A toy brand that sells online wants a toy baseball batter: a standing plastic figure that swings its bat when a child strikes it on the head, then makes itself ready for the next ball. It is for children from about five years, on a table or a smooth floor. The child's hand does all the work, so there are no batteries. The child slides the figure into the path of a light ball, and can turn the bat to aim low or high. The bat must stay as set.

Each toy is posted singly in a plain carton and must arrive ready to play. A loose bat or a cracked neck comes back as a return. This is a cheap product, and cost matters in every choice. The maker is a plastics toy moulder, whose tools may have no more than two side slides. Assembly is by hand at a bench.

| Need | Target or limit |
|---|---|
| Yearly volume | 200,000 |
| Size, ready to swing | within 300 × 200 mm, 340 mm high |
| Mass | 400 g at most |
| Sweep of the bat, follow-through included | 120° |
| Turning moment on the swing, from a net 50 N on the head | 0.36 N m or more |
| Blow on the head in abuse | 300 N |
| Ball | hollow, up to 5 g |
| 50 N push on the middle of the head, leaning 5° any way | does not tip |
| Moving gaps that a finger can enter | stay 12 mm or more |
| Pull on any part that a child can grip | 90 N |
| Drop in its carton | 0.8 m, nothing broken |

**Design reasoning**

**What one blow has to do**

The head goes down and the bat goes round. If 50 N is to give 0.36 N m over 120° (2.09 rad), the stroke must be at least 0.36 × 2.09 / 50 = 15 mm without any friction. I take 25 mm. That gives 50 × 25 / 2.09 = 0.60 N m before losses.

A hand at about 0.5 m/s then turns the swing at 42 rad/s. With a bat of some 20 g near 150 mm from the axis and a torso of 110 g near 40 mm, the swing holds about 0.6 J. Something has to stop that on every hit.

**Turning a push into a swing**

I let the whole torso turn at the waist, so that arms and hands can be one moulding with the chest. A rack on the push rod would need a pinion of 24 mm pitch diameter, which turns about a level axis, so a bevel pair would have to follow. A cross pin in helical tracks does the job directly.

The tracks could be moulded into the torso shells. But those are pulled front to back, and at the ends of the swing the pin stands 60° from that pull. A roller would then touch only at a point. So I use two separate acetal cams, moulded along their axis. They are the same part, one upside down, and leave two true helical tracks 10.3 mm wide between them. The lead is 75 mm, a slope of 34° at the 18 mm radius where the rollers run. That is steep enough to be driven back by a spring.

**Rollers, pin and return**

A 5 mm steel pin carries a 10 mm acetal roller on each end. Rolling halves the pin's friction at the track. With grease, at a friction of 0.1, the 0.60 N m falls to 0.53 at the rollers. The rod's guide slots take about 0.05 and the waist's thrust ring 0.08, which leaves about 0.40 N m. The lead is constant, so this holds until the swing is braked.

Each roller bears along 5 mm. In play it carries 30 N, and the contact pressure is about 25 MPa.

The return spring has 0.9 mm wire, 15 mm outside diameter and 15 coils, a rate of 0.16 N/mm. Fitted at 48 mm from 70 mm free, it gives about 3.5 N at rest and 7.5 N at full stroke. The plunger weighs only about 0.5 N.

**Stopping the swing**

A hard stop that gave way by 0.5 mm would see a mean of 1,200 N from 0.6 J. Instead, after 20 mm of stroke and 96° of swing, the rod's foot meets a rubber buffer 19 mm across and 18 mm high. The torso's momentum draws the rod into it through the upper cam. An ordinary swing should end 2 to 3 mm into the rubber. At 5 mm the buffer has taken about 2 J at some 950 N, and only then does the head land on the neck.

The plunger has the only stops. The tracks run on past both ends of its stroke, so no tolerance can jam the cams.

**The neck as backbone**

One fixed ABS tube, 30 mm across, runs from the hips to inside the head. It guides the rod, centres both cams and forms the visible neck. It is made of two identical halves, so one tool serves for both.

The rod's crosshead runs in two slots that take the turning reaction. A plain 1.8 mm wall would give it little to bear on, so the wall beside each slot is thickened inward. The flank is 5.1 mm deep where the swing is braked.

The head has an inner tube that rides on the neck with 25 mm of overlap at rest, so a slanting blow loads the neck and not the rod. A boss under the cap's crown passes the blow to the head's hub. Its ring has 29 mm² of section, which is 10 MPa at 300 N.

**Keeping it on its feet**

A push that leans 5° at 317 mm height wanders 28 mm at the table. The nearest base edge, at the back, is 33 mm from the waist axis, which allows 5.9°. Toward the bat's side the plate reaches 77.5 mm, because one shoe points that way and ends at 71.5 mm. There are no rubber feet, since the child slides the figure.

The legs are two shells closed round the ankles and the neck's foot. Four hollow posts of 22 mm² key them to the ankles. A blow of 300 N puts 3.4 MPa of shear on them. Most of the buffer's 950 N comes back up through the upper cam to a collar on the neck, so it stays inside the tube.

**A bat that tilts but cannot fly out**

A snap fit would have to flex on a blown wall of uncertain thickness. So the bat has a groove and an end flange, and a stiff fork is pushed into the groove from inside the chest. It overlaps the flange by 1.4 mm a side. A pull on the bat presses the fork against a rib in the hands, so its cement is not pulled open. The fork also pinches an O-ring 13 × 2, whose friction holds the tilt at an estimated 0.07 N m.

**Materials and tools at this volume**

At 200,000 a year every moulding earns its own tool. Outside pieces, except the bat, are ABS, mostly with 1.8 mm walls, which can be solvent cemented. Rod, rollers and cams are acetal for sliding. Acetal does not cement well, so the rod is screwed to the head and the cams are keyed into the shells. The bat is blown HDPE: hollow, tough in the post and still about four times the ball's mass.

Most tools pull straight. The base needs two slides, and the rod and the chest one each. The rod's pin hole is drilled after moulding. The pin is cut from wire and zinc plated. The O-ring and five 2.9 × 9.5 screws are bought. There are no cables.

**Building and opening it**

Buffer and rod are shut in the neck tube. The upper cam, pin, rollers and lower cam follow, with grease. This column goes into the rear legs, already on the base, and the front legs close it. Spring, head, head screw and cap come next. The rear torso shell goes onto the cams' ears, then the chest with its bat, and four screws from behind.

Those four screws open the torso for fresh grease. The head screw lies under the cemented cap and the cams are trapped by the cemented legs, so a worn drive means a new toy.

**Check against the brief**

- Volume: not shown. No tool has more than two slides, but cavities, cycle times and bench hours for 200,000 a year are still to be worked out.
- Size: met, about 267 × 168 × 317 mm, and about 272 × 178 mm with the blade turned flat.
- Mass: met, estimated at 303 to 338 g.
- Sweep: 120° of travel, but met only by a hard blow. An ordinary swing ends near 106 to 110°, in the buffer. Softer rubber would let it go further, but a hard blow would then land harder on the neck. Will the buyer accept 106° in ordinary play?
- Turning moment: to be tested. It should be about 0.40 N m when greased, until the buffer is reached. Dry it may drop to 0.28, below the target, so the grease must be shown to last or the stroke must grow.
- 300 N blow: not met by the estimate, and to be tested. Braking may then reach 9 N m. That puts about 450 N on each roller, a contact pressure near 95 MPa, and an estimated 61 MPa in the slots' corners, where the ABS would yield a little. The slots need deeper flanks or rounder corners, to be worked out until the stress is below the yield of ABS, about 40 MPa; this may cost the rod some room. If the 300 N lasts for the 20 mm before the buffer, it puts in 6 J, about 4 J after friction. The buffer takes only 2 J, so it must take more, or the neck must be sized for the harder landing.
- 5 g ball and bat tilt: to be tested.
- Leaning push: met, 5.9°. A hard swing can still turn the figure on a smooth table. How far is open, and if it spoils the child's aim, the base needs more grip or weight.
- Finger gap: met. Under the chin it closes from 39.5 mm to 19.5 mm at the buffer and 14.5 mm at the hard stop, or 14.1 mm once braking has lifted the torso by its 0.4 mm of play. A neck 12 mm shorter would suit the player's proportions better, but would leave only 2.5 mm at the hard stop.
- 90 N pull: to be tested.
- Carton drop: to be tested.
- Cost: not costed. Tools, pieces and bench time must be priced before release.

**The neck isn't ready for tooling**

The model that follows still has the weak slot corners and a buffer that takes only 2 J. They hold up the toy's release, since they can crack the neck. The sweep waits for the buyer's answer.

design.py (build123d, millimetres) builds the pieces and their assembly, and ends with product, the parts list, where each made piece names the folder of its shop programs. Its other words: bodies: what moves as one, the first standing still; joins: how the copies of a body hold; joints: a tree, each at 0 in the pose drawn; holds_by: the pair that keeps a setting, or hand, or load; stops: copies that meet at the end of a range; couples: gears, screws, belts and cables; springs: their two ends; order: each copy with the way it comes from, and how far; show: about six seconds of the product at work; bends: pressed aside as the other moves; carries: the load of its use; yearly: how many are made in a year; spec: the ratings, loads, sizes and flows of such a product; tools: tool points with their payload. Part 1 of 2:

FILE: design.py
"""Push-head batter: a blow on the cap drives a cross pin down two cam tracks, and the torso swings the bat.

It has no motor, cable or board. The hand drives it, and a coil spring brings it back.
"""
import functools
import math

from build123d import *


# Mouldings in general
WALL = 1.8
DRAFT, RIB_DRAFT, POST_DRAFT = 2.0, 0.5, 0.7  # degrees
RIB, THIN_RIB, ROOT_R = 1.5, 1.2, 0.6  # ribs at their root
BURIED = 0.6  # ribs and bosses end this far under the outside
LEAD_IN, GLUE_GAP = 0.3, 0.05
LIP_H, LIP_OUTER, LIP_PLAY, SEAM = 1.2, 0.95, 0.1, 0.3  # lap joint of two shells, and the gap that it leaves outside

# Tapping screw 2.9 x 9.5 for plastics
SCREW_D, SCREW_L, SCREW_HEAD_D, SCREW_HEAD_H = 2.9, 9.5, 5.5, 2.4
PILOT_D, PILOT_L, CLEAR_D = 2.3, 9, 3.2

# Axes
REST_ANGLE = -30  # the torso, cocked back from the legs
STROKE, SWING = 25, 120  # a lead of 75 mm
BRAKING = 5  # the end of the stroke, in which the buffer stops the swing
PIN_ANGLE = REST_ANGLE + SWING / 2  # the pin points at the chest in mid-swing

# Base: origin on the floor, under the waist axis. It has no feet, since the player slides it into the ball's path
BASE_SIDE, BASE_H, BASE_R, BASE_EDGE_R = 125, 5, 4, 1
BASE_AT = (-15, -29.5)
BASE_RIBS, BASE_RIB_PITCH = 4, 22  # each way
SHOE_HEEL, SHOE_BALL, SHOE_TOE, SHOE_W, TOE_W = 16.2, 12, 51, 33, 26.5  # lengths from the ankle's middle
SHOE_TOP, TOE_TOP, TOE_DROP, INSTEP, TOE_CAP = 25.5, 23.5, 5, 14, 39
SHOE_CORNER_R, SHOE_EDGE_R, SHOE_BLEND_R = 5.5, 3.2, 1
ANKLE_X, ANKLE_W, ANKLE_R = 20.5, 22, 3.5
ANKLE_TOP = 66

# Legs: origin on the axis, at the hem
HEM_Z, LEGS_H = 50, 69
HIP_W, HEM_W, LEGS_CORNER_R, LEGS_EDGE_R = 75.5, 72.5, 4, 2.8
HIP_D, HEM_D = 49, 30
CROTCH_Z, CROTCH_R, HEM_GAP = 36.5, 3, 10.5
KEY_D, KEY_BORE, KEY_PLAY, KEY_GRIP = 7, 4.6, 0.1, 4  # posts that key ankles and sleeve
ANKLE_KEY_Z, SLEEVE_KEY_Z = 9, 54.5
SEAT_Z, CRADLE_Z, SEAT_W = 42.3, 48, 40  # ribs under and round the sleeve's foot
PEGS = [(x * side, z) for x, z in ((21, 26), (28, 58)) for side in (1, -1)]
PEG_D, PEG_L, SOCKET_D = 2.8, 5, 5.2
THRUST_D, THRUST_FOOT, THRUST_CONE = 35, 0.8, 1  # ring on the hips that the lower cam turns on

# Torso: origin on the axis, at its underside; the chest faces -Y
WAIST_GAP = 1
TORSO_Z = HEM_Z + LEGS_H + WAIST_GAP
WAIST_W, WAIST_D, WAIST_H, WAIST_R = 87, 49, 56, 5
CHEST_D, SHOULDER_R = 50, 24.5
SHOULDERS = [(-52, 60), (46, 60), (46, 67.5), (-42, 67.5), (-52, 63.5)]  # x and z of the rounds' middles
CUFF_AT, CUFF_ANGLE, CUFF_R = (50, -16.6, 67.5), 26, 1.2  # slanted end of the left sleeve
ARM_Y, ARM_Z, ARM_R = 40, 55.5, 12.3
CROOK_R, ARM_BLEND_R, WRIST_BLEND_R = 5, 2, 1.5
ELBOW = (52.8, 53.6, 55.8, 57)  # the left elbow's core: x from and to, z from and to
WRIST = [(-7, ARM_Y, ARM_Z - 0.3), (-7, ARM_Y, ARM_Z + 0.3)]  # x, depth, z
UPPER_ARM_ROOT = [(49, 10, 72.8), (52.5, 10, 71.8)]
RIGHT_UPPER_ARM, RIGHT_WRIST, RIGHT_ARM_R = (-48, -45, 18.5, 61, 5), (-44.2, ARM_Y, 54.5), 11.5
HAND_X, FINGER, FINGERS, HAND_FRONT, HAND_H, HAND_R = -57, 7.25, 4, 55, 27.5, 3.5
GROOVE_W, GROOVE_FLOOR, GROOVE_D, FINGER_L = 5.5, 0.3, 1.3, 19
NECK_HOLE_D = 31
FLANGE_W, FLANGE_T = 66, 1.2  # the rib round the upper cam
PROP_X, PROP_H = 25, 6  # ribs that hold the cams' ears apart
SCREWS = [(x * side, z) for x, z in ((32, 13), (27, 79)) for side in (1, -1)]
BOSS_D, BOSS_Y, WELL_D = 5.8, 10, 6.2

# Cam: origin at its foot. Two alike, one upside down, mesh and leave two helical tracks of 34 degrees between them
PIN_Z = 35  # above the torso's underside, at rest
RISE, TRACK_Z = STROKE / math.radians(SWING), PIN_Z - STROKE / 2  # per radian; the track's middle
CAM_H, BEARING_D, CAM_D, TRACK_W, END_PLAY = 2 * TRACK_Z, 30.4, 41.2, 10.3, 0.4
RAMP_T, TOOTH_H, TOOTH_END_T, TOOTH_ROOT_R, TOOTH_PLAY, CAM_ROOM_D = 2.8, 32.8, 2.2, 2, 0.1, 42.8
GUSSETS = range(-42, 69, 22)  # degrees from the track's middle; the last stands under the roller at rest
EAR_X, EAR_H, EAR_LONG, EAR_SHORT, EAR_PLAY = 28, 3, 12, 1.8, 0.1  # an ear reaches so far to each side of the torso's seam
FENCE, FENCE_R, FENCE_RUN = 1.2, 21.6, 70  # the run in degrees each way

# Rollers and pin
ROLLER_D, ROLLER_L, ROLLER_END, ROLLER_CONE, ROLLER_TIP_D, ROLLER_AT = 10, 6.3, 1.2, 0.7, 5, 15
GATE_PIT_D, GATE_PIT_H = 3, 0.3  # in the roller's tip: it keeps the gate's vestige off the fence
PIN_D, PIN_L, PIN_PLAY, ROLLER_PLAY = 5, 39.8, 0.1, 0.2

# Head and cap: origins at their rims
HEAD_Z, HEAD_D, HEAD_H, HEAD_WALL, CHIN_R = 251.5, 45.4, 36, 1.9, 1.5
DECK_H, TUBE_WALL, TUBE_PLAY = 50, 1.5, 0.15  # the tube that rides on the neck
HUB_H, HUB_D, SPOKES = 9, 10.6, 6
CAP_D, CAP_H, CAP_R = 47.6, 29.5, 8
PEAK_W, PEAK_L, PEAK_H, PEAK_EDGE_R = 47.2, 16.5, 3, 0.6
CAP_LAP, CAP_KEY_W, CAP_KEY_H, CROWN_BOSS_BORE = 4, 3, 2, 6.4
DECK_Z = HEAD_Z + DECK_H  # the face in the head that spring and stop bear on
HUB_TOP = DECK_H + WALL + HUB_H

# Return spring: 3.5 N at rest and 7.5 N at full stroke
SPRING_D, SPRING_WIRE, SPRING_COILS, SPRING_FREE, SPRING_L = 15, 0.9, 15, 70, 48

# Buffer: rubber cord of 80 Shore A, which takes 2 J at 950 N when it is squeezed by 5 mm
BUFFER_D, BUFFER_H, BUFFER_PLAY = 19, 18, 0.3

# Sleeve: origin at its foot; its top is the neck
SLEEVE_D = 30
SLEEVE_Z = HEM_Z + SEAT_Z
SLEEVE_H = DECK_Z - STROKE - SLEEVE_Z
REST_Z = TORSO_Z + PIN_Z  # the pin, above the floor
COLLAR_Z, COLLAR_H = TORSO_Z + CAM_H + END_PLAY - SLEEVE_Z, 2.2
SLIDE_PLAY, OVERRUN, TONGUE_END = 0.3, 1.5, 6  # slots and tracks run on past the stroke's end
GUIDES = (REST_Z + 8 - SLEEVE_Z, DECK_Z - SPRING_L - SLEEVE_Z)  # their upper faces
BUFFER_Z, BUFFER_SEAT_H, BUFFER_LIP_D, FLOOR_HOLE_D, FLOOR_R = 2.4, 5, 17.4, 6, 1.5
CHEEK_AT, CHEEK_TOP_AT = 9.2, 10.5  # the flat inside the wall round each slot, from the axis: where the swing is braked, and at its top
CHEEK_END, SLOT_FOOT_R = 2, 2.5  # the flat runs on so far under the slot
FLANGE_TAPER = 0.1  # on each face of the guides

# Rod: origin at the pin, which lies along Y
ROD_D, ROD_FIN, ROD_H = 12, 2.2, DECK_Z - REST_Z
ROD_TAIL, ROD_FOOT_D = REST_Z - (SLEEVE_Z + BUFFER_Z + BUFFER_H) - (STROKE - BRAKING), 16
SLIDER_W, SLIDER_H, SLIDER_R, SLIDER_EDGE_R = 8.6, 10, 14.9, 1  # the crosshead, whose ends run in the sleeve's slots
SLOT_W, SLOT_L = SLIDER_W + SLIDE_PLAY, SLIDER_H + STROKE + OVERRUN + SLOT_FOOT_R - SLIDER_EDGE_R
SLOT_TOP = REST_Z - SLEEVE_Z + SLIDER_H / 2  # above the sleeve's foot
WEB_D, WEBS = 11.4, (45, 75)
STUD_D, STUD_FLAT, STUD_PLAY = 7, 2.6, 0.1

# Bat: origin where it leaves the hands, tip toward -X
BAT_Y, BAT_GAP, BAT_L, BLADE_H, BLADE_T, BLADE_R, TIP_R, RIDGE_R = 41, 0.9, 146.5, 50, 27, 7.5, 6, 10
BAT_TAPER = [  # length, height, thickness, corner radius
    (0, 19, 19, 9), (8, 20.2, 19.8, 9.3), (16, 22.4, 21, 9.6), (24, 25.6, 22.4, 9.6), (32, 29.8, 23.8, 9.2),
    (40, 35.4, 25.2, 8.6), (48, 42.6, 26.3, 8), (55, 48.4, 26.9, 7.6), (62, BLADE_H, BLADE_T, BLADE_R),
]
BAT_WALL = 1.2  # the parison's wall is programmed to keep it even; no fit depends on it
EYE_D, SHANK_PLAY, SHANK_STEP, SHANK_L = 18, 0.5, (16, 24), 41
GRIP_D, GRIP_X, GRIP_TIP, GRIP_LEAD_IN = 17.2, HAND_X + FINGERS * FINGER, 26, 0.4  # the rib between the two hands
BAT_X = HAND_X - BAT_GAP

# Bat keeper: origin on the bat's axis, at the face that lies on the grip rib
KEEPER_X, KEEPER_H, KEEPER_L, KEEPER_WEB, KEEPER_PLAY = GRIP_X + WALL / 2, 21.2, 6.2, 2, 0.3
KEEPER_TIP, KEEPER_BACK, KEEPER_TAB, KEEPER_LEAD_IN = 11.3, 1, 6, 0.8
RING_BORE, RING_CORD, RING_SQUEEZE = 13, 2, 0.45  # O-ring 13 x 2: pinched at two places, it holds the blade's tilt with 0.07 N m
SHANK_ROOT_D = RING_BORE + 0.3  # the ring is stretched onto it
KEEPER_GAP = SHANK_ROOT_D + 2 * (RING_CORD - RING_SQUEEZE)
RING_AT = KEEPER_X + (KEEPER_L - KEEPER_WEB) / 2 + KEEPER_PLAY - BAT_X

UP = (Align.CENTER, Align.CENTER, Align.MIN)


# Features that several pieces share

def lean(depth, angle=DRAFT):
    """What a drafted face gains over a depth."""
    return depth * math.tan(math.radians(angle))


def about_y(profile, start, end):
    """A turned shape from (radius, length) points, which runs from y = start toward y = end."""
    way = math.copysign(1, end - start)
    with BuildPart() as p:
        with BuildSketch():
            Polygon((0, start), *[(r, start + way * s) for r, s in profile], (0, end), align=None)
        revolve(axis=Axis.Y)
    return p.part


def post(d, tip, root, lead=0.0):
    """A round post along Y, d across at its tip and drafted toward its root."""
    length = abs(root - tip)
    nose = [(d / 2 - lead, 0), (d / 2, lead)] if lead else [(d / 2, 0)]
    return about_y([*nose, (d / 2 + lean(length, POST_DRAFT), length)], tip, root)


def bore(d, mouth, floor, lead=0.0):
    """A cored hole along Y, d across at its mouth and drafted toward its floor."""
    length = abs(floor - mouth)
    funnel = [(d / 2 + lead, 0), (d / 2, lead)] if lead else [(d / 2, 0)]
    return about_y([*funnel, (d / 2 - lean(length, POST_DRAFT), length)], mouth, floor)


def rib(x0, x1, z0, z1, root, tip=0.0):
    """A rib in a front shell, of this section at the depth root, drafted toward the depth tip."""
    with BuildPart() as p:
        with BuildSketch(Plane.XZ.offset(root)):
            with Locations(((x0 + x1) / 2, (z0 + z1) / 2)):
                Rectangle(x1 - x0, z1 - z0)
        extrude(amount=tip - root, taper=RIB_DRAFT)
    return p.part


def on_side(shape, rear):
    """A shape of the front half, or its mirror image behind the seam."""
    return shape.mirror(Plane.XZ) if rear else shape


def holes_in(solid, z):
    """The edges round whatever rises from the level faces at z."""
    return [e for face in solid.faces() for wire in face.inner_wires() for e in wire.edges() if abs(e.center().Z - z) < 0.01]


def seam_face(solid):
    return solid.faces().filter_by(Plane.XZ).sort_by(lambda f: abs(f.center().Y))[0]


def shell(body, rear):
    """A half shell of body(inset): the front one has the rebate of the lap joint, the rear one the lip."""
    with BuildPart() as p:
        add(body(0))
        add(body(WALL), mode=Mode.SUBTRACT)
        if rear:
            inner = seam_face(body(LIP_OUTER + GLUE_GAP))
            extrude(seam_face(body(0)) - inner, SEAM, dir=(0, 1, 0), mode=Mode.SUBTRACT)
            extrude(inner - seam_face(body(WALL)), LIP_H, dir=(0, -1, 0))
        else:
            extrude(seam_face(body(LIP_OUTER)), LIP_H, dir=(0, -1, 0), mode=Mode.SUBTRACT)
    return p.part


# Base

SHOES = (Pos(ANKLE_X, 0), Pos(-ANKLE_X, 0) * Rot(0, 0, -90))


def shoe(inset):
    """A shoe with its ankle, toe toward -Y."""
    w, t, toe, heel = SHOE_W / 2 - inset, TOE_W / 2 - inset, inset - SHOE_TOE, SHOE_HEEL - inset
    high, low, nose = SHOE_TOP - inset, TOE_TOP - inset, (-SHOE_TOE - 1, TOE_TOP - inset - TOE_DROP)
    with BuildPart() as p:
        with BuildSketch() as plan:
            with BuildLine():
                Polyline((w, -SHOE_BALL), (w, heel), (-w, heel), (-w, -SHOE_BALL))
                for side in (-1, 1):
                    TangentArc((side * w, -SHOE_BALL), (side * t, toe), tangent=(0, -1))
                Line((-t, toe), (t, toe))
            make_face()
            corners = plan.vertices().group_by(Axis.Y)
            fillet(corners[0] + corners[-1], SHOE_CORNER_R - inset)
        extrude(amount=SHOE_TOP + 1, taper=DRAFT)
        with BuildSketch(Plane.YZ):
            with BuildLine():
                Polyline((-INSTEP, high), (SHOE_TOE, high), (SHOE_TOE, ANKLE_TOP), (nose[0], ANKLE_TOP), nose)
                TangentArc((-TOE_CAP, low), nose, tangent=(-1, 0))
                Spline((-TOE_CAP, low), (-INSTEP, high), tangents=((1, 0), (1, 0)))
            make_face()
        extrude(amount=SHOE_W, both=True, mode=Mode.SUBTRACT)
        fillet(p.faces().sort_by(Axis.Z)[-1].edges().sort_by(Axis.Y)[-1], SHOE_EDGE_R - inset)
        with BuildSketch(Plane.XY.offset(high)):
            RectangleRounded(ANKLE_W - 2 * inset, ANKLE_W - 2 * inset, ANKLE_R - inset)
        extrude(amount=ANKLE_TOP - SHOE_TOP, taper=RIB_DRAFT)
        fillet(p.faces().sort_by(Axis.Z)[-1].edges(), LEGS_EDGE_R - inset)
        if not inset:
            fillet(holes_in(p.part, high), SHOE_BLEND_R)
    return p.part


def plate(inset):
    with BuildPart() as p:
        with BuildSketch():
            with Locations(BASE_AT):
                RectangleRounded(BASE_SIDE - 2 * inset, BASE_SIDE - 2 * inset, BASE_R - inset)
        extrude(amount=BASE_H - inset, taper=DRAFT)
        fillet(p.faces().sort_by(Axis.Z)[-1].edges(), ROOT_R if inset else BASE_EDGE_R)
    return p.part


def make_base():
    under = BASE_H - WALL
    outer, room = shoe(0).split(Plane.XY.offset(under)), shoe(WALL)
    sole = outer.faces().sort_by(Axis.Z)[0]
    cross_rib = Pos(0, (WALL - ANKLE_W) / 2) * Rot(-90, 0, 0) * rib(-SHOE_W / 2, SHOE_W / 2, -RIB / 2, RIB / 2, SHOE_TOP - WALL / 2) & shoe(WALL / 2)
    with BuildPart() as p:
        add(plate(0))
        add(plate(WALL), mode=Mode.SUBTRACT)
        for place in SHOES:
            add(place * outer)
        fillet(holes_in(p.part, BASE_H), SHOE_BLEND_R)
        # The shoes' walls, a grid of ribs and a rib under each ankle reach the table
        for place in SHOES:
            extrude(place * sole, under, taper=DRAFT)
        for turn in (0, 90):
            with BuildSketch(Plane.XY.offset(under)):
                with Locations(Pos(BASE_AT) * Rot(0, 0, turn)):
                    with GridLocations(0, BASE_RIB_PITCH, 1, BASE_RIBS):
                        Rectangle(BASE_SIDE - WALL, THIN_RIB)
            extrude(amount=-under, taper=DRAFT)
        for place in SHOES:
            add(place * room, mode=Mode.SUBTRACT)
            add(place * cross_rib)
        # Holes for the key posts of the legs
        with Locations(*[(side * ANKLE_X, 0, HEM_Z + ANKLE_KEY_Z) for side in (1, -1)]):
            Cylinder(KEY_D / 2 + KEY_PLAY, 2 * ANKLE_W, rotation=(90, 0, 0), mode=Mode.SUBTRACT)
    return p.part


# Legs

@functools.cache
def legs_body(inset):
    """The front half of the trousers as a solid."""
    front = Plane(origin=(0, -HEM_D / 2, 0), z_dir=(0, -LEGS_H, (HEM_D - HIP_D) / 2))
    with BuildPart() as p:
        with BuildSketch(Plane.XZ) as outline:
            with BuildLine():
                half = [(CROTCH_R, CROTCH_Z), (HEM_GAP / 2, 0), (HEM_W / 2, 0), (HIP_W / 2, LEGS_H)]
                sides = Polyline(*half, *[(-x, z) for x, z in reversed(half)])
                TangentArc(sides @ 1, sides @ 0, tangent=sides % 1)
            make_face()
            fillet([v for v in outline.vertices() if abs(v.X) > CROTCH_R + 1], LEGS_CORNER_R)
            if inset:
                offset(amount=-inset)
        extrude(amount=HIP_D / 2 + 1, taper=DRAFT)
        split(bisect_by=front.offset(-inset), keep=Keep.BOTTOM)
        fillet(p.faces().filter_by(front)[0].edges(), LEGS_EDGE_R - inset)
    return p.part


def legs_ways():
    """Where ankles and sleeve pass the walls of a front half, with a gap for cement."""
    half = ANKLE_W / 2 - lean(HEM_Z - SHOE_TOP, RIB_DRAFT) + GLUE_GAP
    flank = [(half + lean(y + half, RIB_DRAFT), y) for y in (-half, half)]
    with BuildPart() as p:
        with BuildSketch(Plane.XY.offset(-WALL)) as holes:
            with Locations((ANKLE_X, 0), (-ANKLE_X, 0)):
                Polygon(*flank, *[(-x, y) for x, y in reversed(flank)], align=None)
            fillet(holes.vertices(), ANKLE_R - 0.2)
        extrude(amount=2.5 * WALL)
        with Locations((0, 0, SEAT_Z + 1)):
            Cylinder(SLEEVE_D / 2 + GLUE_GAP, LEGS_H, align=UP)
    return p.part


def thrust_ring():
    """The boss on the hips. Its top falls a little toward the rim, for draft."""
    top, rim = LEGS_H + WAIST_GAP, THRUST_D / 2
    with BuildPart() as p:
        with BuildSketch(Plane.XZ):
            Polygon((0, LEGS_H - THRUST_FOOT), (rim, LEGS_H - THRUST_FOOT), (rim, top - lean(rim - SLEEVE_D / 2, THRUST_CONE)),
                    (0, top + lean(SLEEVE_D / 2, THRUST_CONE)), align=None)
        revolve(axis=Axis.Z)
    return p.part


def legs_inside(z):
    """The y of the front wall's inner face at a height."""
    return WALL - (HEM_D + (HIP_D - HEM_D) * z / LEGS_H) / 2


def legs_half(rear):
    deep = HIP_D / 2
    seat_top = SEAT_Z + lean(deep - SLEEVE_D / 2, RIB_DRAFT)
    seat = rib(-SEAT_W / 2, SEAT_W / 2, seat_top - WALL, seat_top, deep, LIP_H + LIP_PLAY)
    cradle = rib(-SEAT_W / 2, SEAT_W / 2, CRADLE_Z - RIB, CRADLE_Z, deep)
    keys = ((ANKLE_X, ANKLE_KEY_Z, ANKLE_W), (-ANKLE_X, ANKLE_KEY_Z, ANKLE_W), (0, SLEEVE_KEY_Z, SLEEVE_D))
    with BuildPart() as p:
        add(shell(lambda inset: on_side(legs_body(inset), rear), rear))
        add(on_side(thrust_ring().split(Plane.XZ.offset(SEAM if rear else 0)), rear))
        for web in (seat, cradle):
            add(on_side(web & legs_body(BURIED), rear))
        add(on_side(legs_ways(), rear), mode=Mode.SUBTRACT)
        for x, z, width in keys:
            tip, floor = KEY_GRIP - width / 2, legs_inside(z)
            key = post(KEY_D, tip, floor - WALL / 2, LEAD_IN) - bore(KEY_BORE, tip, floor - WALL / 4)
            add(on_side(Pos(x, 0, z) * key, rear))
        for x, z in PEGS:
            floor = legs_inside(z)
            if rear:
                add(Pos(x, 0, z) * post(PEG_D - 2 * lean(PEG_L, POST_DRAFT), -PEG_L, WALL / 2 - floor, LEAD_IN))
            else:
                add(Pos(x, 0, z) * (post(SOCKET_D, 0, floor - WALL / 2) - bore(PEG_D + 2 * GLUE_GAP, 0, floor - WALL / 4, LEAD_IN)))
    return p.part


def make_legs_front():
    return legs_half(rear=False)


def make_legs_rear():
    return legs_half(rear=True)


# Sleeve and plunger

def slot_cheeks():
    """The wall round a slot is thickened to a flat, from the lower guide down, so that the crosshead doesn't spread the slot."""
    outer, top, foot = SLEEVE_D / 2, GUIDES[0] - RIB / 2, SLOT_TOP - SLOT_L - CHEEK_END
    with BuildPart() as p:
        with BuildSketch(Plane.YZ.rotated((0, 0, PIN_ANGLE))):
            Polygon((-CHEEK_AT, foot), (-CHEEK_AT, SLOT_TOP - STROKE), (-CHEEK_TOP_AT, top), (-outer, top), (-outer, foot - WALL), align=None)
        extrude(amount=outer, both=True)
        Cylinder(outer - WALL / 2, SLEEVE_H, align=UP, mode=Mode.INTERSECT)
    return p.part


def make_sleeve_half():
    """Two alike, turned 180 degrees to each other: a tongue on one edge, its rebate on the other. They close along the pin."""
    outer, inner, less = SLEEVE_D / 2, SLEEVE_D / 2 - WALL, FLANGE_TAPER
    tongue_l, collar_r = SLEEVE_H - 2 * TONGUE_END, THRUST_D / 2
    ledges = [(z, ROD_D + SLIDE_PLAY) for z in GUIDES]
    ledges += [(BUFFER_Z + BUFFER_SEAT_H, BUFFER_D + BUFFER_PLAY), (BUFFER_Z + BUFFER_H + BUFFER_PLAY + RIB, BUFFER_LIP_D)]
    with BuildPart() as p:
        with BuildSketch(Plane.XZ) as section:
            with Locations((inner, 0)):
                Rectangle(WALL, SLEEVE_H, align=Align.MIN)
            # The collar holds the upper cam down, and the floor carries the buffer
            Polygon((outer, COLLAR_Z), (collar_r, COLLAR_Z + lean(collar_r - outer, THRUST_CONE)), (collar_r, COLLAR_Z + COLLAR_H - less), (outer, COLLAR_Z + COLLAR_H), align=None)
            Polygon((FLOOR_HOLE_D / 2, -LEAD_IN), (outer, -LEAD_IN), (outer, BUFFER_Z + less), (inner, BUFFER_Z + less), (BUFFER_D / 2, BUFFER_Z), (FLOOR_HOLE_D / 2, BUFFER_Z - less), align=None)
            fillet(section.vertices().sort_by_distance((inner, BUFFER_Z))[0], FLOOR_R)
            # Two guides for the rod, of which the upper is the spring's seat; a seat round the buffer, and a lip over it
            for z, hole in ledges:
                Polygon((hole / 2, z - RIB), (inner, z - RIB - 2 * less), (inner, z + less), (hole / 2, z - less), align=None)
        revolve(axis=-Axis.Z, revolution_arc=180)
        # The floor has the draft of the seat in the hips, and lies flat on it
        split(bisect_by=Plane(origin=(0, -outer, 0), z_dir=(0, lean(1, RIB_DRAFT), 1)))
        for z, hole in ledges:
            with Locations(Rot(0, 0, PIN_ANGLE) * Pos(0, 0, z - RIB / 2)):
                Box(hole, math.sqrt(inner ** 2 - hole ** 2 / 4), 2 * RIB, align=(Align.CENTER, Align.MIN, Align.CENTER), mode=Mode.SUBTRACT)
        # The slot takes the cam's torque, and its upper end is the rest stop
        add(slot_cheeks())
        with BuildSketch(Plane.XZ.rotated((0, 0, PIN_ANGLE))) as slot:
            with Locations((0, SLOT_TOP)):
                Rectangle(SLOT_W, SLOT_L, align=(Align.CENTER, Align.MAX))
            fillet(slot.vertices().group_by(Axis.Y)[0], SLOT_FOOT_R)
            fillet(slot.vertices().group_by(Axis.Y)[-1], SLIDER_EDGE_R)
        extrude(amount=SLEEVE_D, mode=Mode.SUBTRACT)
        with Locations((0, 0, HEM_Z + SLEEVE_KEY_Z - SLEEVE_Z)):
            Cylinder(KEY_D / 2 + KEY_PLAY, 2 * SLEEVE_D, rotation=(90, 0, 0), mode=Mode.SUBTRACT)
        with Locations((-inner, 0, SLEEVE_H / 2)):
            Box((WALL - LIP_PLAY) / 2, LIP_H, tongue_l, align=(Align.MAX, Align.MIN, Align.CENTER))
        with Locations((inner + (WALL + LIP_PLAY) / 2, 0, SLEEVE_H / 2)):
            Box(WALL, LIP_H + LIP_PLAY, tongue_l + LIP_PLAY, align=(Align.MAX, Align.MAX, Align.CENTER), mode=Mode.SUBTRACT)
        # The seam at each side of the neck
        chamfer(p.edges().filter_by(Axis.Z).filter_by(lambda e: abs(abs(e.center().X) - outer) < 0.01 and e.center().Z > COLLAR_Z + 2 * COLLAR_H), SEAM)
    return p.part


def make_buffer():
    with BuildPart() as p:
        Cylinder(BUFFER_D / 2, BUFFER_H, align=UP)
    return p.part


def stud_section(play=0.0):
    """The D that keys the head to the rod."""
    with BuildSketch() as s:
        Circle(STUD_D / 2 + play)
        with Locations((0, STUD_FLAT + play)):
            Rectangle(2 * STUD_D, STUD_D, align=(Align.CENTER, Align.MIN), mode=Mode.SUBTRACT)
    return s.sketch


def moulded_rod():
    """A cross of four fins, with a foot for the buffer, a crosshead cored for the pin, two webs, a shoulder and a stud for the head."""
    half, tip, reach = ROD_FIN / 2, ROD_FIN / 2 - lean(ROD_D / 2, 1), ROD_D / 2
    grow = 2 * lean(CHEEK_TOP_AT, RIB_DRAFT)
    with BuildPart() as crosshead:
        with BuildSketch(Plane.XZ):
            RectangleRounded(SLIDER_W + grow, SLIDER_H + grow, SLIDER_EDGE_R)
        extrude(amount=SLIDER_R, both=True, taper=RIB_DRAFT)
        Cylinder(SLIDER_R, 2 * SLIDER_H, mode=Mode.INTERSECT)
    with BuildPart() as p:
        with BuildSketch(Plane.XY.offset(WALL - ROD_TAIL)) as cross:
            Rectangle(ROD_D, ROD_FIN)
            Polygon((half, 0), (tip, reach), (-tip, reach), (-half, 0), (-tip, -reach), (tip, -reach), align=None)
            fillet(cross.vertices().sort_by_distance((0, 0))[:4], ROOT_R)
            Circle(reach, mode=Mode.INTERSECT)
        extrude(amount=ROD_TAIL - WALL + ROD_H)
        add(crosshead.part)
        with BuildSketch(Plane.XZ):
            Polygon((0, -ROD_TAIL), (ROD_FOOT_D / 2 - LEAD_IN, FLANGE_TAPER - ROD_TAIL), (ROD_FOOT_D / 2, 2 * LEAD_IN - ROD_TAIL),
                    (ROD_FOOT_D / 2, ROD_FIN - ROD_TAIL), (0, ROD_FIN + 2 * LEAD_IN - ROD_TAIL), align=None)
            for z in WEBS:
                Polygon((0, z - WALL / 2), (WEB_D / 2, z - RIB / 2), (WEB_D / 2, z + RIB / 2), (0, z + WALL / 2), align=None)
            Polygon((0, ROD_H - ROD_FIN), (WEB_D / 2, ROD_H - WALL), (WEB_D / 2, ROD_H), (0, ROD_H), align=None)
        revolve(axis=Axis.Z)
        extrude(Pos(0, 0, ROD_H) * stud_section(), HUB_H)
        chamfer(p.faces().sort_by(Axis.Z)[-1].edges(), LEAD_IN)
        with Locations((0, 0, ROD_H + HUB_H)):
            CounterSinkHole(PILOT_D / 2, PILOT_D / 2 + LEAD_IN, PILOT_L, 90)
        for side in (1, -1):
            add(bore(PIN_D - PIN_PLAY, side * SLIDER_R, 0, 2 * LEAD_IN), mode=Mode.SUBTRACT)
    return p.part


def make_rod():
    """The pin's hole is drilled straight, so that the crosshead bears the pin right beside each roller."""
    with BuildPart() as p:
        add(moulded_rod())
        with Locations(Plane.XZ):
            Hole((PIN_D + PIN_PLAY) / 2)
    return p.part


def pin_profile():
    """Radius and height, from one end of the axis to the other."""
    half = [(0, PIN_L / 2), (PIN_D / 2 - LEAD_IN, PIN_L / 2), (PIN_D / 2, PIN_L / 2 - LEAD_IN)]
    return [(r, -z) for r, z in half] + half[::-1]


def make_cam_pin():
    """A plain pin that slips through the crosshead. The rollers' closed ends keep it in the middle."""
    with BuildPart() as p:
        with BuildSketch(Plane.XZ):
            Polygon(*pin_profile(), align=None)
        revolve(axis=Axis.Z)
    return p.part


def make_roller():
    """A cap on the pin's end. It meets the cam along a line of 5 mm: 25 MPa under a push of 50 N, and 60 MPa under 300 N."""
    r, hole, floor = ROLLER_D / 2, (PIN_D + ROLLER_PLAY) / 2, ROLLER_L - ROLLER_END
    with BuildPart() as p:
        with BuildSketch(Plane.XZ):
            Polygon((hole + LEAD_IN, 0), (r - LEAD_IN, 0), (r, LEAD_IN), (r, ROLLER_L - ROLLER_CONE), (ROLLER_TIP_D / 2, ROLLER_L),
                    (GATE_PIT_D / 2, ROLLER_L), (GATE_PIT_D / 2 - GATE_PIT_H, ROLLER_L - GATE_PIT_H), (0, ROLLER_L - GATE_PIT_H),
                    (0, floor), (hole, floor), (hole, LEAD_IN), align=None)
        revolve(axis=Axis.Z)
    return p.part


def ramp_z(radius):
    """The height of the running face at the track's middle: half a track under the helix of that radius."""
    return TRACK_Z - TRACK_W / 2 * math.hypot(1, RISE / radius)


def wound(section):
    """A section in a plane through the axis, carried along the helix through a little over the front half turn."""
    start, run = -92, 184
    place = Pos(0, 0, RISE * math.radians(start)) * Rot(0, 0, start - 90)
    with BuildPart() as p:
        with BuildLine():
            Helix(2 * math.pi * RISE, RISE * math.radians(run), CAM_D / 2)
        sweep(Plane.XZ * section, is_frenet=True)
    return place * p.part


def under_ramp(inner, outer):
    """All that lies below the middle of the ramp's thickness, between two radii."""
    with BuildSketch() as s:
        with Locations((inner, ramp_z(CAM_D / 2) - 2 * RAMP_T / 3)):
            Rectangle(outer - inner, CAM_H, align=(Align.MIN, Align.MAX))
    return wound(s.sketch)


def ears(play=0.0):
    """The plan of a cam's two ears, whose ends are drafted from the torso's seam."""
    with BuildSketch() as s:
        with PolarLocations(0, 2):
            Polygon((-SLEEVE_D / 3, -EAR_LONG - play), (lean(EAR_LONG) - EAR_X - play, -EAR_LONG - play), (-EAR_X - play, 0),
                    (lean(EAR_SHORT) - EAR_X - play, EAR_SHORT + play), (-SLEEVE_D / 3, EAR_SHORT + play), align=None)
    return s.sketch


TOOTH_END = Plane(origin=(0, -TOOTH_PLAY, TRACK_Z), x_dir=(1, 0, 0), z_dir=(0, -1, -lean(1, RIB_DRAFT)))


def cam_tooth():
    """A true helical ramp on a wall and gussets. Its upright end meets the other cam's, which passes the braking torque down."""
    inner, outer = BEARING_D / 2 - 1, CAM_D / 2
    with BuildSketch() as section:
        with BuildLine():
            face = ThreePointArc(*[(r, ramp_z(r)) for r in (inner, (inner + outer) / 2, outer)])
            Polyline(face @ 1, (outer, ramp_z(outer) - RAMP_T), (inner, ramp_z(outer) - RAMP_T - LEAD_IN), face @ 0)
        make_face()
    with BuildPart() as p:
        Cone(BEARING_D / 2 + WALL, BEARING_D / 2 + WALL + lean(CAM_H, POST_DRAFT), CAM_H, align=UP)
        for angle in GUSSETS:
            with BuildSketch():
                with Locations(Rot(0, 0, angle - 90) * Pos(outer - 2 * LEAD_IN, 0)):
                    Rectangle(outer - inner, THIN_RIB, align=(Align.MAX, Align.CENTER))
            extrude(amount=CAM_H, taper=-RIB_DRAFT)
        # Over the ear, the ramp's low end is filled down to it
        with BuildSketch():
            Circle(outer - 2 * LEAD_IN)
            add(ears(), mode=Mode.INTERSECT)
            split(bisect_by=Plane.YZ, keep=Keep.BOTTOM)
        extrude(amount=2 * EAR_H)
        add(under_ramp(inner - 1, outer + 1), mode=Mode.INTERSECT)
        add(wound(section.sketch))
        split(bisect_by=TOOTH_END.offset(TOOTH_END_T / 2))
        with BuildSketch(TOOTH_END):
            Polygon((inner, -TRACK_Z - 1), (outer + TOOTH_PLAY + lean(CAM_H, RIB_DRAFT), -TRACK_Z - 1), (outer + TOOTH_PLAY, TRACK_Z), (inner, TRACK_Z), align=None)
        extrude(amount=TOOTH_END_T)
        Box(2 * CAM_D, 2 * CAM_D, TOOTH_H, align=UP, mode=Mode.INTERSECT)
    return p.part


def make_cam():
    """Its bore is a bearing of the waist, and its foot the thrust face. It is greased once, and still runs when dry."""
    land = BEARING_D / 2
    with BuildPart() as p:
        extrude(ears(), EAR_H)
        with PolarLocations(0, 2):
            add(cam_tooth())
        # Each ear ties one tooth's upright end to the low end of the next ramp
        roots = p.edges().filter_by(Axis.X).filter_by_position(Axis.Z, EAR_H - 0.01, EAR_H + 0.01)
        fillet(roots.filter_by_position(Axis.Y, -LEAD_IN, LEAD_IN), TOOTH_ROOT_R)
        with BuildSketch(Plane.XZ):
            Polygon((0, 0), (land + LEAD_IN, 0), (land, LEAD_IN), (land + lean(CAM_H, POST_DRAFT), CAM_H), (0, CAM_H), align=None)
        revolve(axis=Axis.Z, mode=Mode.SUBTRACT)
    return p.part


def make_return_spring():
    with BuildPart() as p:
        with BuildSketch():
            Circle(SPRING_D / 2)
            Circle(SPRING_D / 2 - SPRING_WIRE, mode=Mode.SUBTRACT)
        extrude(amount=SPRING_L)
    return p.part


# Head and cap

def spokes(z, height, reach, thick):
    """Radial ribs that stand on the level z."""
    with BuildPart() as p:
        for k in range(SPOKES // 2):
            with BuildSketch(Plane.XY.offset(z)):
                Rectangle(2 * reach, thick, rotation=k * 360 / SPOKES)
            extrude(amount=height, taper=RIB_DRAFT)
    return p.part


def face_r(z):
    """The head's outer radius at a height."""
    return HEAD_D / 2 - lean(z - CHIN_R, RIB_DRAFT)


def tube_r(z):
    """The radius of the head's bore at a height."""
    return SLEEVE_D / 2 + TUBE_PLAY + lean(DECK_H - z, RIB_DRAFT)


def make_head():
    """A closed, round-edged chin joins the face to a tube that rides on the neck, so that a slanting blow doesn't bend the rod.

    No finger gets in between chin and neck. The chin is 19.5 mm over the shoulders when the rod meets the buffer,
    and 14.5 mm when the buffer is spent and the deck lands on the sleeve.
    """
    top, roof, inside = HEAD_H + CAP_LAP, DECK_H + WALL, HEAD_D / 2 - HEAD_WALL
    with BuildPart() as p:
        with BuildSketch(Plane.XZ) as section:
            Polygon((tube_r(0), 0), (face_r(0), 0), (face_r(top), top), (inside + lean(top, RIB_DRAFT), top), (inside, WALL),
                    (tube_r(WALL) + TUBE_WALL, WALL), (tube_r(roof) + TUBE_WALL, roof), (HUB_D / 2, roof),
                    (HUB_D / 2 - lean(HUB_H, 1), HUB_TOP), (0, HUB_TOP), (0, DECK_H), (tube_r(DECK_H), DECK_H), align=None)
            rim, floor = section.vertices().group_by(Axis.Y)[:2]
            fillet(rim.sort_by(Axis.X)[-1], CHIN_R)
            fillet([rim.sort_by(Axis.X)[0], *floor], ROOT_R)
            chamfer(section.vertices().sort_by_distance((face_r(top), top))[0], LEAD_IN)
        revolve(axis=Axis.Z)
        add(Rot(0, 0, 90) * spokes(roof, HUB_H - 3, tube_r(roof) + TUBE_WALL / 2, RIB))
        extrude(Pos(0, 0, DECK_H) * Rot(0, 0, PIN_ANGLE) * stud_section(STUD_PLAY), HUB_H, taper=RIB_DRAFT, mode=Mode.SUBTRACT)
        chamfer(holes_in(p.part, DECK_H), LEAD_IN)
        with Locations((0, 0, HUB_TOP)):
            Hole(CLEAR_D / 2)
        # A notch at the back keeps the cap's peak forward
        with Locations((0, HEAD_D / 2, top)):
            Box(CAP_KEY_W + 2 * KEY_PLAY, 2 * HEAD_WALL, 2 * (CAP_KEY_H + KEY_PLAY), mode=Mode.SUBTRACT)
    return p.part


def crown(inset):
    with BuildPart() as p:
        Cone(CAP_D / 2 - inset, CAP_D / 2 - inset - lean(CAP_H - inset), CAP_H - inset, align=UP)
        fillet(p.faces().sort_by(Axis.Z)[-1].edges(), CAP_R - inset)
    return p.part


def make_cap():
    """It is cemented over the head's top edge, all round, and passes the blow straight to the head's hub."""
    ledge, hub = CAP_LAP + GLUE_GAP, HUB_TOP - HEAD_H
    with BuildPart() as rebate:
        Cone(face_r(HEAD_H) + GLUE_GAP, face_r(HEAD_H + ledge) + GLUE_GAP, ledge, align=UP)
        with Locations((0, HEAD_D / 2, ledge)):
            Box(CAP_KEY_W, 2 * HEAD_WALL, 2 * CAP_KEY_H, mode=Mode.SUBTRACT)
    with BuildPart() as p:
        with BuildSketch():
            with Locations((0, -PEAK_L / 2)):
                SlotOverall(PEAK_W + PEAK_L, PEAK_W, rotation=90)
        extrude(amount=PEAK_H, taper=DRAFT)
        fillet(p.faces().sort_by(Axis.Z)[-1].edges(), PEAK_EDGE_R)
        add(crown(0))
        add(crown(WALL), mode=Mode.SUBTRACT)
        # The rebate for the head, a key at its back, and a boss round the screw's head
        add(rebate.part, mode=Mode.SUBTRACT)
        with BuildSketch(Plane.XY.offset(hub)):
            Circle(CROWN_BOSS_BORE / 2 + THIN_RIB)
            Circle(CROWN_BOSS_BORE / 2, mode=Mode.SUBTRACT)
        extrude(amount=CAP_H - WALL / 2 - hub)
    return p.part


# Torso

def pad(points, radius, inset):
    """A rounded body that stands on the seam: all within radius of the points (x, depth, z) and of their drafted foot."""
    foot = [(x + a * lean(d + WALL), WALL, z + b * lean(d + WALL)) for x, d, z in points for a in (1, -1) for b in (1, -1)]
    with BuildPart() as p:
        ConvexPolyhedron([(x, -d, z) for x, d, z in points] + foot)
        offset(amount=radius - inset)
        split(bisect_by=Plane.XZ)
    return p.part


def panel(x0, x1, z0, z1, depth):
    return [(x, depth, z) for x in (x0, x1) for z in (z0, z1)]


def finger_groove(x, top, bottom):
    """The cutter for one groove round the hands, over their top, their underside or both."""
    edge, back, flank = HAND_H / 2, CHEST_D / 4, GROOVE_W / 2
    corner, heel = edge - lean(HAND_R), edge + lean(HAND_FRONT - HAND_R - back)
    path = [(-back, heel), (-HAND_FRONT, corner)] if top else [(-HAND_FRONT, FINGER_L - edge)]
    path += [(-HAND_FRONT, -corner), (-back, -heel)] if bottom else [(-HAND_FRONT, edge - FINGER_L)]
    path = [Vector(x, y, ARM_Z + z) for y, z in path]
    with BuildPart() as p:
        with BuildLine() as line:
            FilletPolyline(*path, radius=HAND_R)
        with BuildSketch(Plane(origin=path[0], x_dir=(1, 0, 0), z_dir=path[1] - path[0])):
            with BuildLine():
                Line((-GROOVE_FLOOR / 2, -GROOVE_D), (GROOVE_FLOOR / 2, -GROOVE_D))
                for side in (1, -1):
                    ThreePointArc((side * GROOVE_FLOOR / 2, -GROOVE_D), (side * 0.4 * flank, -0.4 * GROOVE_D), (side * flank, 0.05))
                Polyline((flank, 0.05), (flank, 1), (-flank, 1), (-flank, 0.05))
            make_face()
        sweep(path=line.line)
    return p.part


def hands(inset):
    """One block: the right hand's fingers come over the top, the left hand's from below. Its wall is thicker for the grooves."""
    half = HAND_H / 2 - HAND_R
    core = panel(HAND_X + HAND_R, HAND_X + 2 * FINGERS * FINGER - HAND_R, ARM_Z - half, ARM_Z + half, HAND_FRONT - HAND_R)
    if inset:
        return pad(core, HAND_R, GROOVE_D * (1 + inset / WALL))
    with BuildPart() as p:
        add(pad(core, HAND_R, 0))
        for k in range(1, 2 * FINGERS):
            add(finger_groove(HAND_X + k * FINGER, top=k <= FINGERS, bottom=k >= FINGERS), mode=Mode.SUBTRACT)
    return p.part


@functools.cache
def left_arm(inset):
    """The upper arm comes forward from the shoulder, and the forearm lies across the chest."""
    elbow = panel(*ELBOW, ARM_Y)
    with BuildPart() as p:
        add(pad(elbow + UPPER_ARM_ROOT, ARM_R, inset))
        add(pad(elbow + WRIST, ARM_R, inset))
        if not inset:
            fillet(p.edges(Select.NEW).filter_by(GeomType.ELLIPSE).filter_by(lambda e: e.center().Z > ARM_Z + ARM_R / 2), CROOK_R)
    return p.part


def wrist():
    """The hands, blended into the left forearm."""
    with BuildPart() as p:
        add(hands(0))
        add(left_arm(0))
        fillet(p.edges(Select.NEW).filter_by(lambda e: e.center().Y < -1), WRIST_BLEND_R)
    return p.part


@functools.cache
def torso_body(inset, rear):
    """Half of the torso as a solid; the front one carries arms and hands in relief."""
    waist_y = WAIST_D / 2 - WAIST_R
    waist_in = WAIST_R + lean(waist_y)
    cuff = Plane(origin=CUFF_AT, z_dir=(math.sin(math.radians(CUFF_ANGLE)), -math.cos(math.radians(CUFF_ANGLE)), 0))
    with BuildPart() as p:
        add(pad([(x, CHEST_D / 2 - SHOULDER_R, z) for x, z in SHOULDERS], SHOULDER_R, inset))
        if not rear:
            split(bisect_by=cuff.offset(-inset), keep=Keep.BOTTOM)
            if not inset:
                fillet(p.faces().filter_by(cuff)[0].edges(), CUFF_R)
        add(pad(panel(waist_in - WAIST_W / 2, WAIST_W / 2 - waist_in, waist_in, WAIST_H - WAIST_R, waist_y), WAIST_R, inset))
        add(pad(panel(*RIGHT_UPPER_ARM) + ([] if rear else [RIGHT_WRIST]), RIGHT_ARM_R, inset))
        if not rear:
            add(left_arm(inset))
            if not inset:
                fillet(p.edges(Select.NEW).filter_by(lambda e: e.center().Y < -1), ARM_BLEND_R)
            add(hands(inset) if inset else wrist())
    return on_side(p.part, rear)


def track_fence():
    """A thin rib along the track, whose edge keeps the roller on its pin"""
    with BuildPart() as p:
        for depth in ((WAIST_D - WALL) / 2, FENCE_R / 3):
            less = lean(WAIST_D / 2 - WALL - depth, RIB_DRAFT)
            angles = [math.radians(FENCE_RUN - 7 * less) * k / 8 for k in range(-8, 9)]
            path = [(Vector(FENCE_R * math.sin(a), TRACK_Z + RISE * a), Vector(-RISE, FENCE_R * math.cos(a)).normalized()) for a in angles]
            with BuildSketch(Plane.XZ.offset(depth)):
                with BuildLine():
                    low, high = (Spline([at + aside * side * (FENCE / 2 - less) for at, aside in path]) for side in (-1, 1))
                    Line(low @ 0, high @ 0)
                    Line(low @ 1, high @ 1)
                make_face()
        loft(ruled=True)
        Cylinder(FENCE_R, 2 * WAIST_H, mode=Mode.SUBTRACT)
    return p.part


UPPER_CAM = Pos(0, 0, CAM_H) * Rot(0, 180, 0)


@functools.cache
def cam_ribs():
    """In a front shell: the fence, a flange round the upper cam, and a prop on the inner side of each ear"""
    under, grow = CAM_H - EAR_H, lean(HAND_FRONT - WAIST_D / 2, RIB_DRAFT)
    with BuildPart() as p:
        add(track_fence())
        add(rib(-FLANGE_W / 2, FLANGE_W / 2, under + LEAD_IN - grow, under + LEAD_IN + FLANGE_T + grow, HAND_FRONT))
        add(rib(-PROP_X - THIN_RIB / 2, THIN_RIB / 2 - PROP_X, BURIED, EAR_H + PROP_H, WAIST_D / 2, WALL))
        add(rib(PROP_X - THIN_RIB / 2, PROP_X + THIN_RIB / 2, under - PROP_H, under + FLANGE_T, WAIST_D / 2, WALL))
    return p.part


def torso_ways():
    """The neck hole, and the openings for the cams and their ears in floor and flange."""
    with BuildPart() as p:
        with Locations((0, 0, WAIST_H)):
            Cylinder(NECK_HOLE_D / 2, 2 * SHOULDER_R, align=UP)
        with Locations((0, 0, -WALL)):
            Cylinder(CAM_ROOM_D / 2, CAM_H + WALL, align=UP)
        pocket = extrude(Pos(0, 0, EAR_H) * ears(EAR_PLAY), -EAR_H - WALL)
        add(UPPER_CAM * pocket)
    return p.part


def bat_way(lead=WALL):
    """The eye in the end of the hands and the narrower hole in the grip rib, each with a lead-in."""
    mouth, end, grip_in = HAND_X - lead, KEEPER_X + WALL, GRIP_X - WALL / 2
    eye, grip = EYE_D / 2, GRIP_D / 2
    with BuildPart() as p:
        with BuildSketch(Plane.XY.offset(ARM_Z)):
            with Locations((0, -BAT_Y)):
                Polygon((mouth, 0), (end, 0), (end, grip), (grip_in + GRIP_LEAD_IN, grip), (grip_in - LEAD_IN, eye),
                        (HAND_X + LEAD_IN, eye), (BAT_X, eye + LEAD_IN), (mouth, eye + LEAD_IN), align=None)
        revolve(axis=Axis((0, -BAT_Y, ARM_Z), (1, 0, 0)))
    return p.part


def screw_wells(grow=0.0):
    with BuildPart() as p:
        for x, z in SCREWS:
            add(Pos(x, 0, z) * post(WELL_D + 2 * grow, WALL - BOSS_Y - grow, CHEST_D))
    return p.part


@functools.cache
def torso_half(rear):
    deep, buried = CHEST_D / 2, torso_body(BURIED, rear)
    with BuildPart() as p:
        add(shell(lambda inset: torso_body(inset, rear), rear))
        add(Rot(0, 0, 180 if rear else 0) * cam_ribs() & buried)
        for x, z in SCREWS:
            at = Pos(x, 0, z)
            if rear:
                add(at * post(WELL_D + 2 * THIN_RIB, -BOSS_Y, deep) & (buried + at * Box(2 * WELL_D, 2 * BOSS_Y, 2 * WELL_D, mode=Mode.PRIVATE)))
                add(at * post(CLEAR_D, -BOSS_Y, 0), mode=Mode.SUBTRACT)
            else:
                add(at * post(BOSS_D, -BOSS_Y, -deep) & buried)
                add(at * bore(PILOT_D + 0.1, -BOSS_Y, -deep, LEAD_IN) & torso_body(0.7 * WALL, rear), mode=Mode.SUBTRACT)
        add(torso_ways(), mode=Mode.SUBTRACT)
        if rear:
            add(screw_wells(), mode=Mode.SUBTRACT)
        else:
            add(rib(GRIP_X - WALL / 2, KEEPER_X, ARM_Z - HAND_H, ARM_Z + HAND_H, HAND_FRONT, GRIP_TIP) & hands(WALL / 2))
    return p.part


def make_torso_front():
    with BuildPart() as p:
        add(torso_half(rear=False))
        add(bat_way(), mode=Mode.SUBTRACT)
    return p.part


def make_torso_rear():
    return torso_half(rear=True)

# Bat

def blade_section(length, height, thickness, corner, inset):
    z, y = height / 2 - inset, thickness / 2 - inset
    with BuildSketch(Plane.YZ.offset(-length)) as s:
        Polygon((0, -z), (y, lean(y) - z), (y, z - lean(y)), (0, z), (-y, z - lean(y)), (-y, lean(y) - z), align=None)
        fillet(s.vertices().filter_by(lambda v: abs(v.X) > 1), corner - inset)
        fillet(s.vertices().filter_by(lambda v: abs(v.X) < 0.01), RIDGE_R - inset)
    return s.sketch


def bat_body(inset, past=0.0):
    """Blade, taper and shank as one solid. A wide groove takes the ring and the keeper, and leaves a flange at the shank's end."""
    shank, grip = ((d - SHANK_PLAY) / 2 - inset for d in (EYE_D, GRIP_D))
    near, far = KEEPER_X - BAT_X - inset, KEEPER_X + KEEPER_L + KEEPER_PLAY - BAT_X + inset
    root, nose = SHANK_ROOT_D / 2 - inset, grip - 2 * LEAD_IN
    rows = [(max(length, inset), *rest) for length, *rest in BAT_TAPER]
    with BuildPart() as p:
        loft([blade_section(*row, inset) for row in rows])
        extrude(blade_section(*rows[-1], inset), BAT_L - inset - rows[-1][0], dir=(-1, 0, 0))
        fillet(p.faces().sort_by(Axis.X)[0].edges(), TIP_R - inset)
        with BuildSketch():
            Polygon((-inset, 0), (-inset, shank), (SHANK_STEP[0], shank), (SHANK_STEP[1], grip), (near, grip), (near + 2 * LEAD_IN, root),
                    (far, root), (far, grip), (SHANK_L - 1, grip), (SHANK_L, nose), *([(SHANK_L + past, nose)] if past else []), (SHANK_L + past, 0), align=None)
        revolve(axis=Axis.X)
    return p.part


def make_bat():
    with BuildPart() as p:
        add(bat_body(0))
        add(bat_body(BAT_WALL, past=1), mode=Mode.SUBTRACT)
    return p.part


def keeper_slot(width, depth, back=0.0):
    """A drafted slot, of this width at half its depth. It widens at the keeper's tips as a lead-in."""
    half, mouth = width / 2 + lean(depth / 2, POST_DRAFT), KEEPER_TIP - 3 * KEEPER_LEAD_IN
    with BuildPart() as p:
        with BuildSketch():
            with BuildLine():
                side = [(back, half), (-mouth, half), (-KEEPER_TIP - KEEPER_LEAD_IN, half + KEEPER_LEAD_IN)]
                Polyline(*side, *[(x, -y) for x, y in reversed(side)])
                ThreePointArc((back, -half), (back + half, 0), (back, half))
            make_face()
        extrude(amount=depth, dir=(0, 0, 1), taper=POST_DRAFT)
    return p.part


def make_bat_keeper():
    """A stiff fork, pushed in from inside the chest. Its web stands before the bat's flange, and its two cheeks pinch the ring."""
    with BuildPart() as p:
        with BuildSketch() as outline:
            with Locations((KEEPER_BACK, 0)):
                Circle(KEEPER_H / 2)
                Rectangle(KEEPER_BACK + KEEPER_TIP, KEEPER_H, align=(Align.MAX, Align.CENTER))
            chamfer(outline.vertices().group_by(Axis.X)[0], KEEPER_LEAD_IN)
        extrude(amount=KEEPER_L, taper=POST_DRAFT)
        with BuildSketch():
            Rectangle(KEEPER_BACK + KEEPER_H / 2 + KEEPER_TAB, KEEPER_TAB, align=(Align.MIN, Align.CENTER))
        extrude(amount=KEEPER_WEB)
        add(keeper_slot(KEEPER_GAP, KEEPER_L - KEEPER_WEB, KEEPER_BACK), mode=Mode.SUBTRACT)
        add(keeper_slot(SHANK_ROOT_D + 2 * KEEPER_PLAY, KEEPER_L), mode=Mode.SUBTRACT)
    return p.part


def make_friction_ring():
    with BuildPart() as p:
        Torus((RING_BORE + RING_CORD) / 2, RING_CORD / 2)
    return p.part


def make_screw():
    """Pan head with a cross recess."""
    with BuildPart() as p:
        with BuildSketch(Plane.XZ):
            Polygon((0, -SCREW_L), (0.3, -SCREW_L), (SCREW_D / 2, 2.3 - SCREW_L), (SCREW_D / 2, 0), (SCREW_HEAD_D / 2, 0),
                    (SCREW_HEAD_D / 2, 1.4), (1.8, SCREW_HEAD_H), (0, SCREW_HEAD_H), align=None)
        revolve(axis=Axis.Z)
        with Locations((0, 0, SCREW_HEAD_H)):
            for turn in (0, 90):
                Box(2.8, 0.7, 2.6, rotation=(0, 0, turn), mode=Mode.SUBTRACT)
    return p.part


TORSO = Pos(0, 0, TORSO_Z) * Rot(0, 0, REST_ANGLE)
ROD = Pos(0, 0, REST_Z) * Rot(0, 0, PIN_ANGLE)
BAT = TORSO * Pos(BAT_X, -BAT_Y, ARM_Z)
KEEPER = TORSO * Pos(KEEPER_X, -BAT_Y, ARM_Z) * Plane.YZ.location


def point(place, *xyz):
    return [round(v, 4) for v in (place * Pos(*xyz)).position]


def way(place, *xyz):
    return [round(v, 6) for v in (place * Pos(*xyz)).position - place.position]


if __name__ == "__main__":
    sleeve_half, cam, roller, screw = make_sleeve_half(), make_cam(), make_roller(), make_screw()
    assembly = Compound(children=[
        Location() * make_base(),  # Base-1
        Pos(0, 0, HEM_Z) * make_legs_front(),  # Legs front-1
        Pos(0, 0, HEM_Z) * make_legs_rear(),  # Legs rear-1
        *[Pos(0, 0, SLEEVE_Z) * Rot(0, 0, turn) * sleeve_half for turn in (0, 180)],  # Sleeve half
        Pos(0, 0, SLEEVE_Z + BUFFER_Z) * make_buffer(),  # Buffer-1
        ROD * make_rod(),  # Rod-1
        ROD * Rot(90, 0, 0) * make_cam_pin(),  # Cam pin-1
        *[ROD * Pos(0, side * ROLLER_AT, 0) * Rot(-side * 90, 0, 0) * roller for side in (-1, 1)],  # Roller
        TORSO * cam,  # Cam-1
        TORSO * UPPER_CAM * cam,  # Cam-2
        Pos(0, 0, DECK_Z - SPRING_L) * make_return_spring(),  # Return spring-1
        Pos(0, 0, HEAD_Z) * make_head(),  # Head-1
        Pos(0, 0, HEAD_Z + HEAD_H) * make_cap(),  # Cap-1
        TORSO * make_torso_front(),  # Torso front-1
        TORSO * make_torso_rear(),  # Torso rear-1
        BAT * make_bat(),  # Bat-1
        KEEPER * make_bat_keeper(),  # Bat keeper-1
        BAT * Pos(RING_AT, 0, 0) * Rot(0, 90, 0) * make_friction_ring(),  # Friction ring-1
        *[TORSO * Pos(x, WALL - BOSS_Y, z) * Rot(-90, 0, 0) * screw for x, z in SCREWS],  # Screw
        Pos(0, 0, HEAD_Z + HUB_TOP) * screw,  # Screw-5
    ])

WHITE = {"material": "ABS", "finish": "#ece8da plastic"}
ACETAL = {"material": "acetal (POM)", "finish": "white plastic"}
SHELL_SCREWS = [f"Screw-{k + 1}" for k in range(len(SCREWS))]

product = {
    "name": "Push-head baseball batter",
    "yearly": 200000,
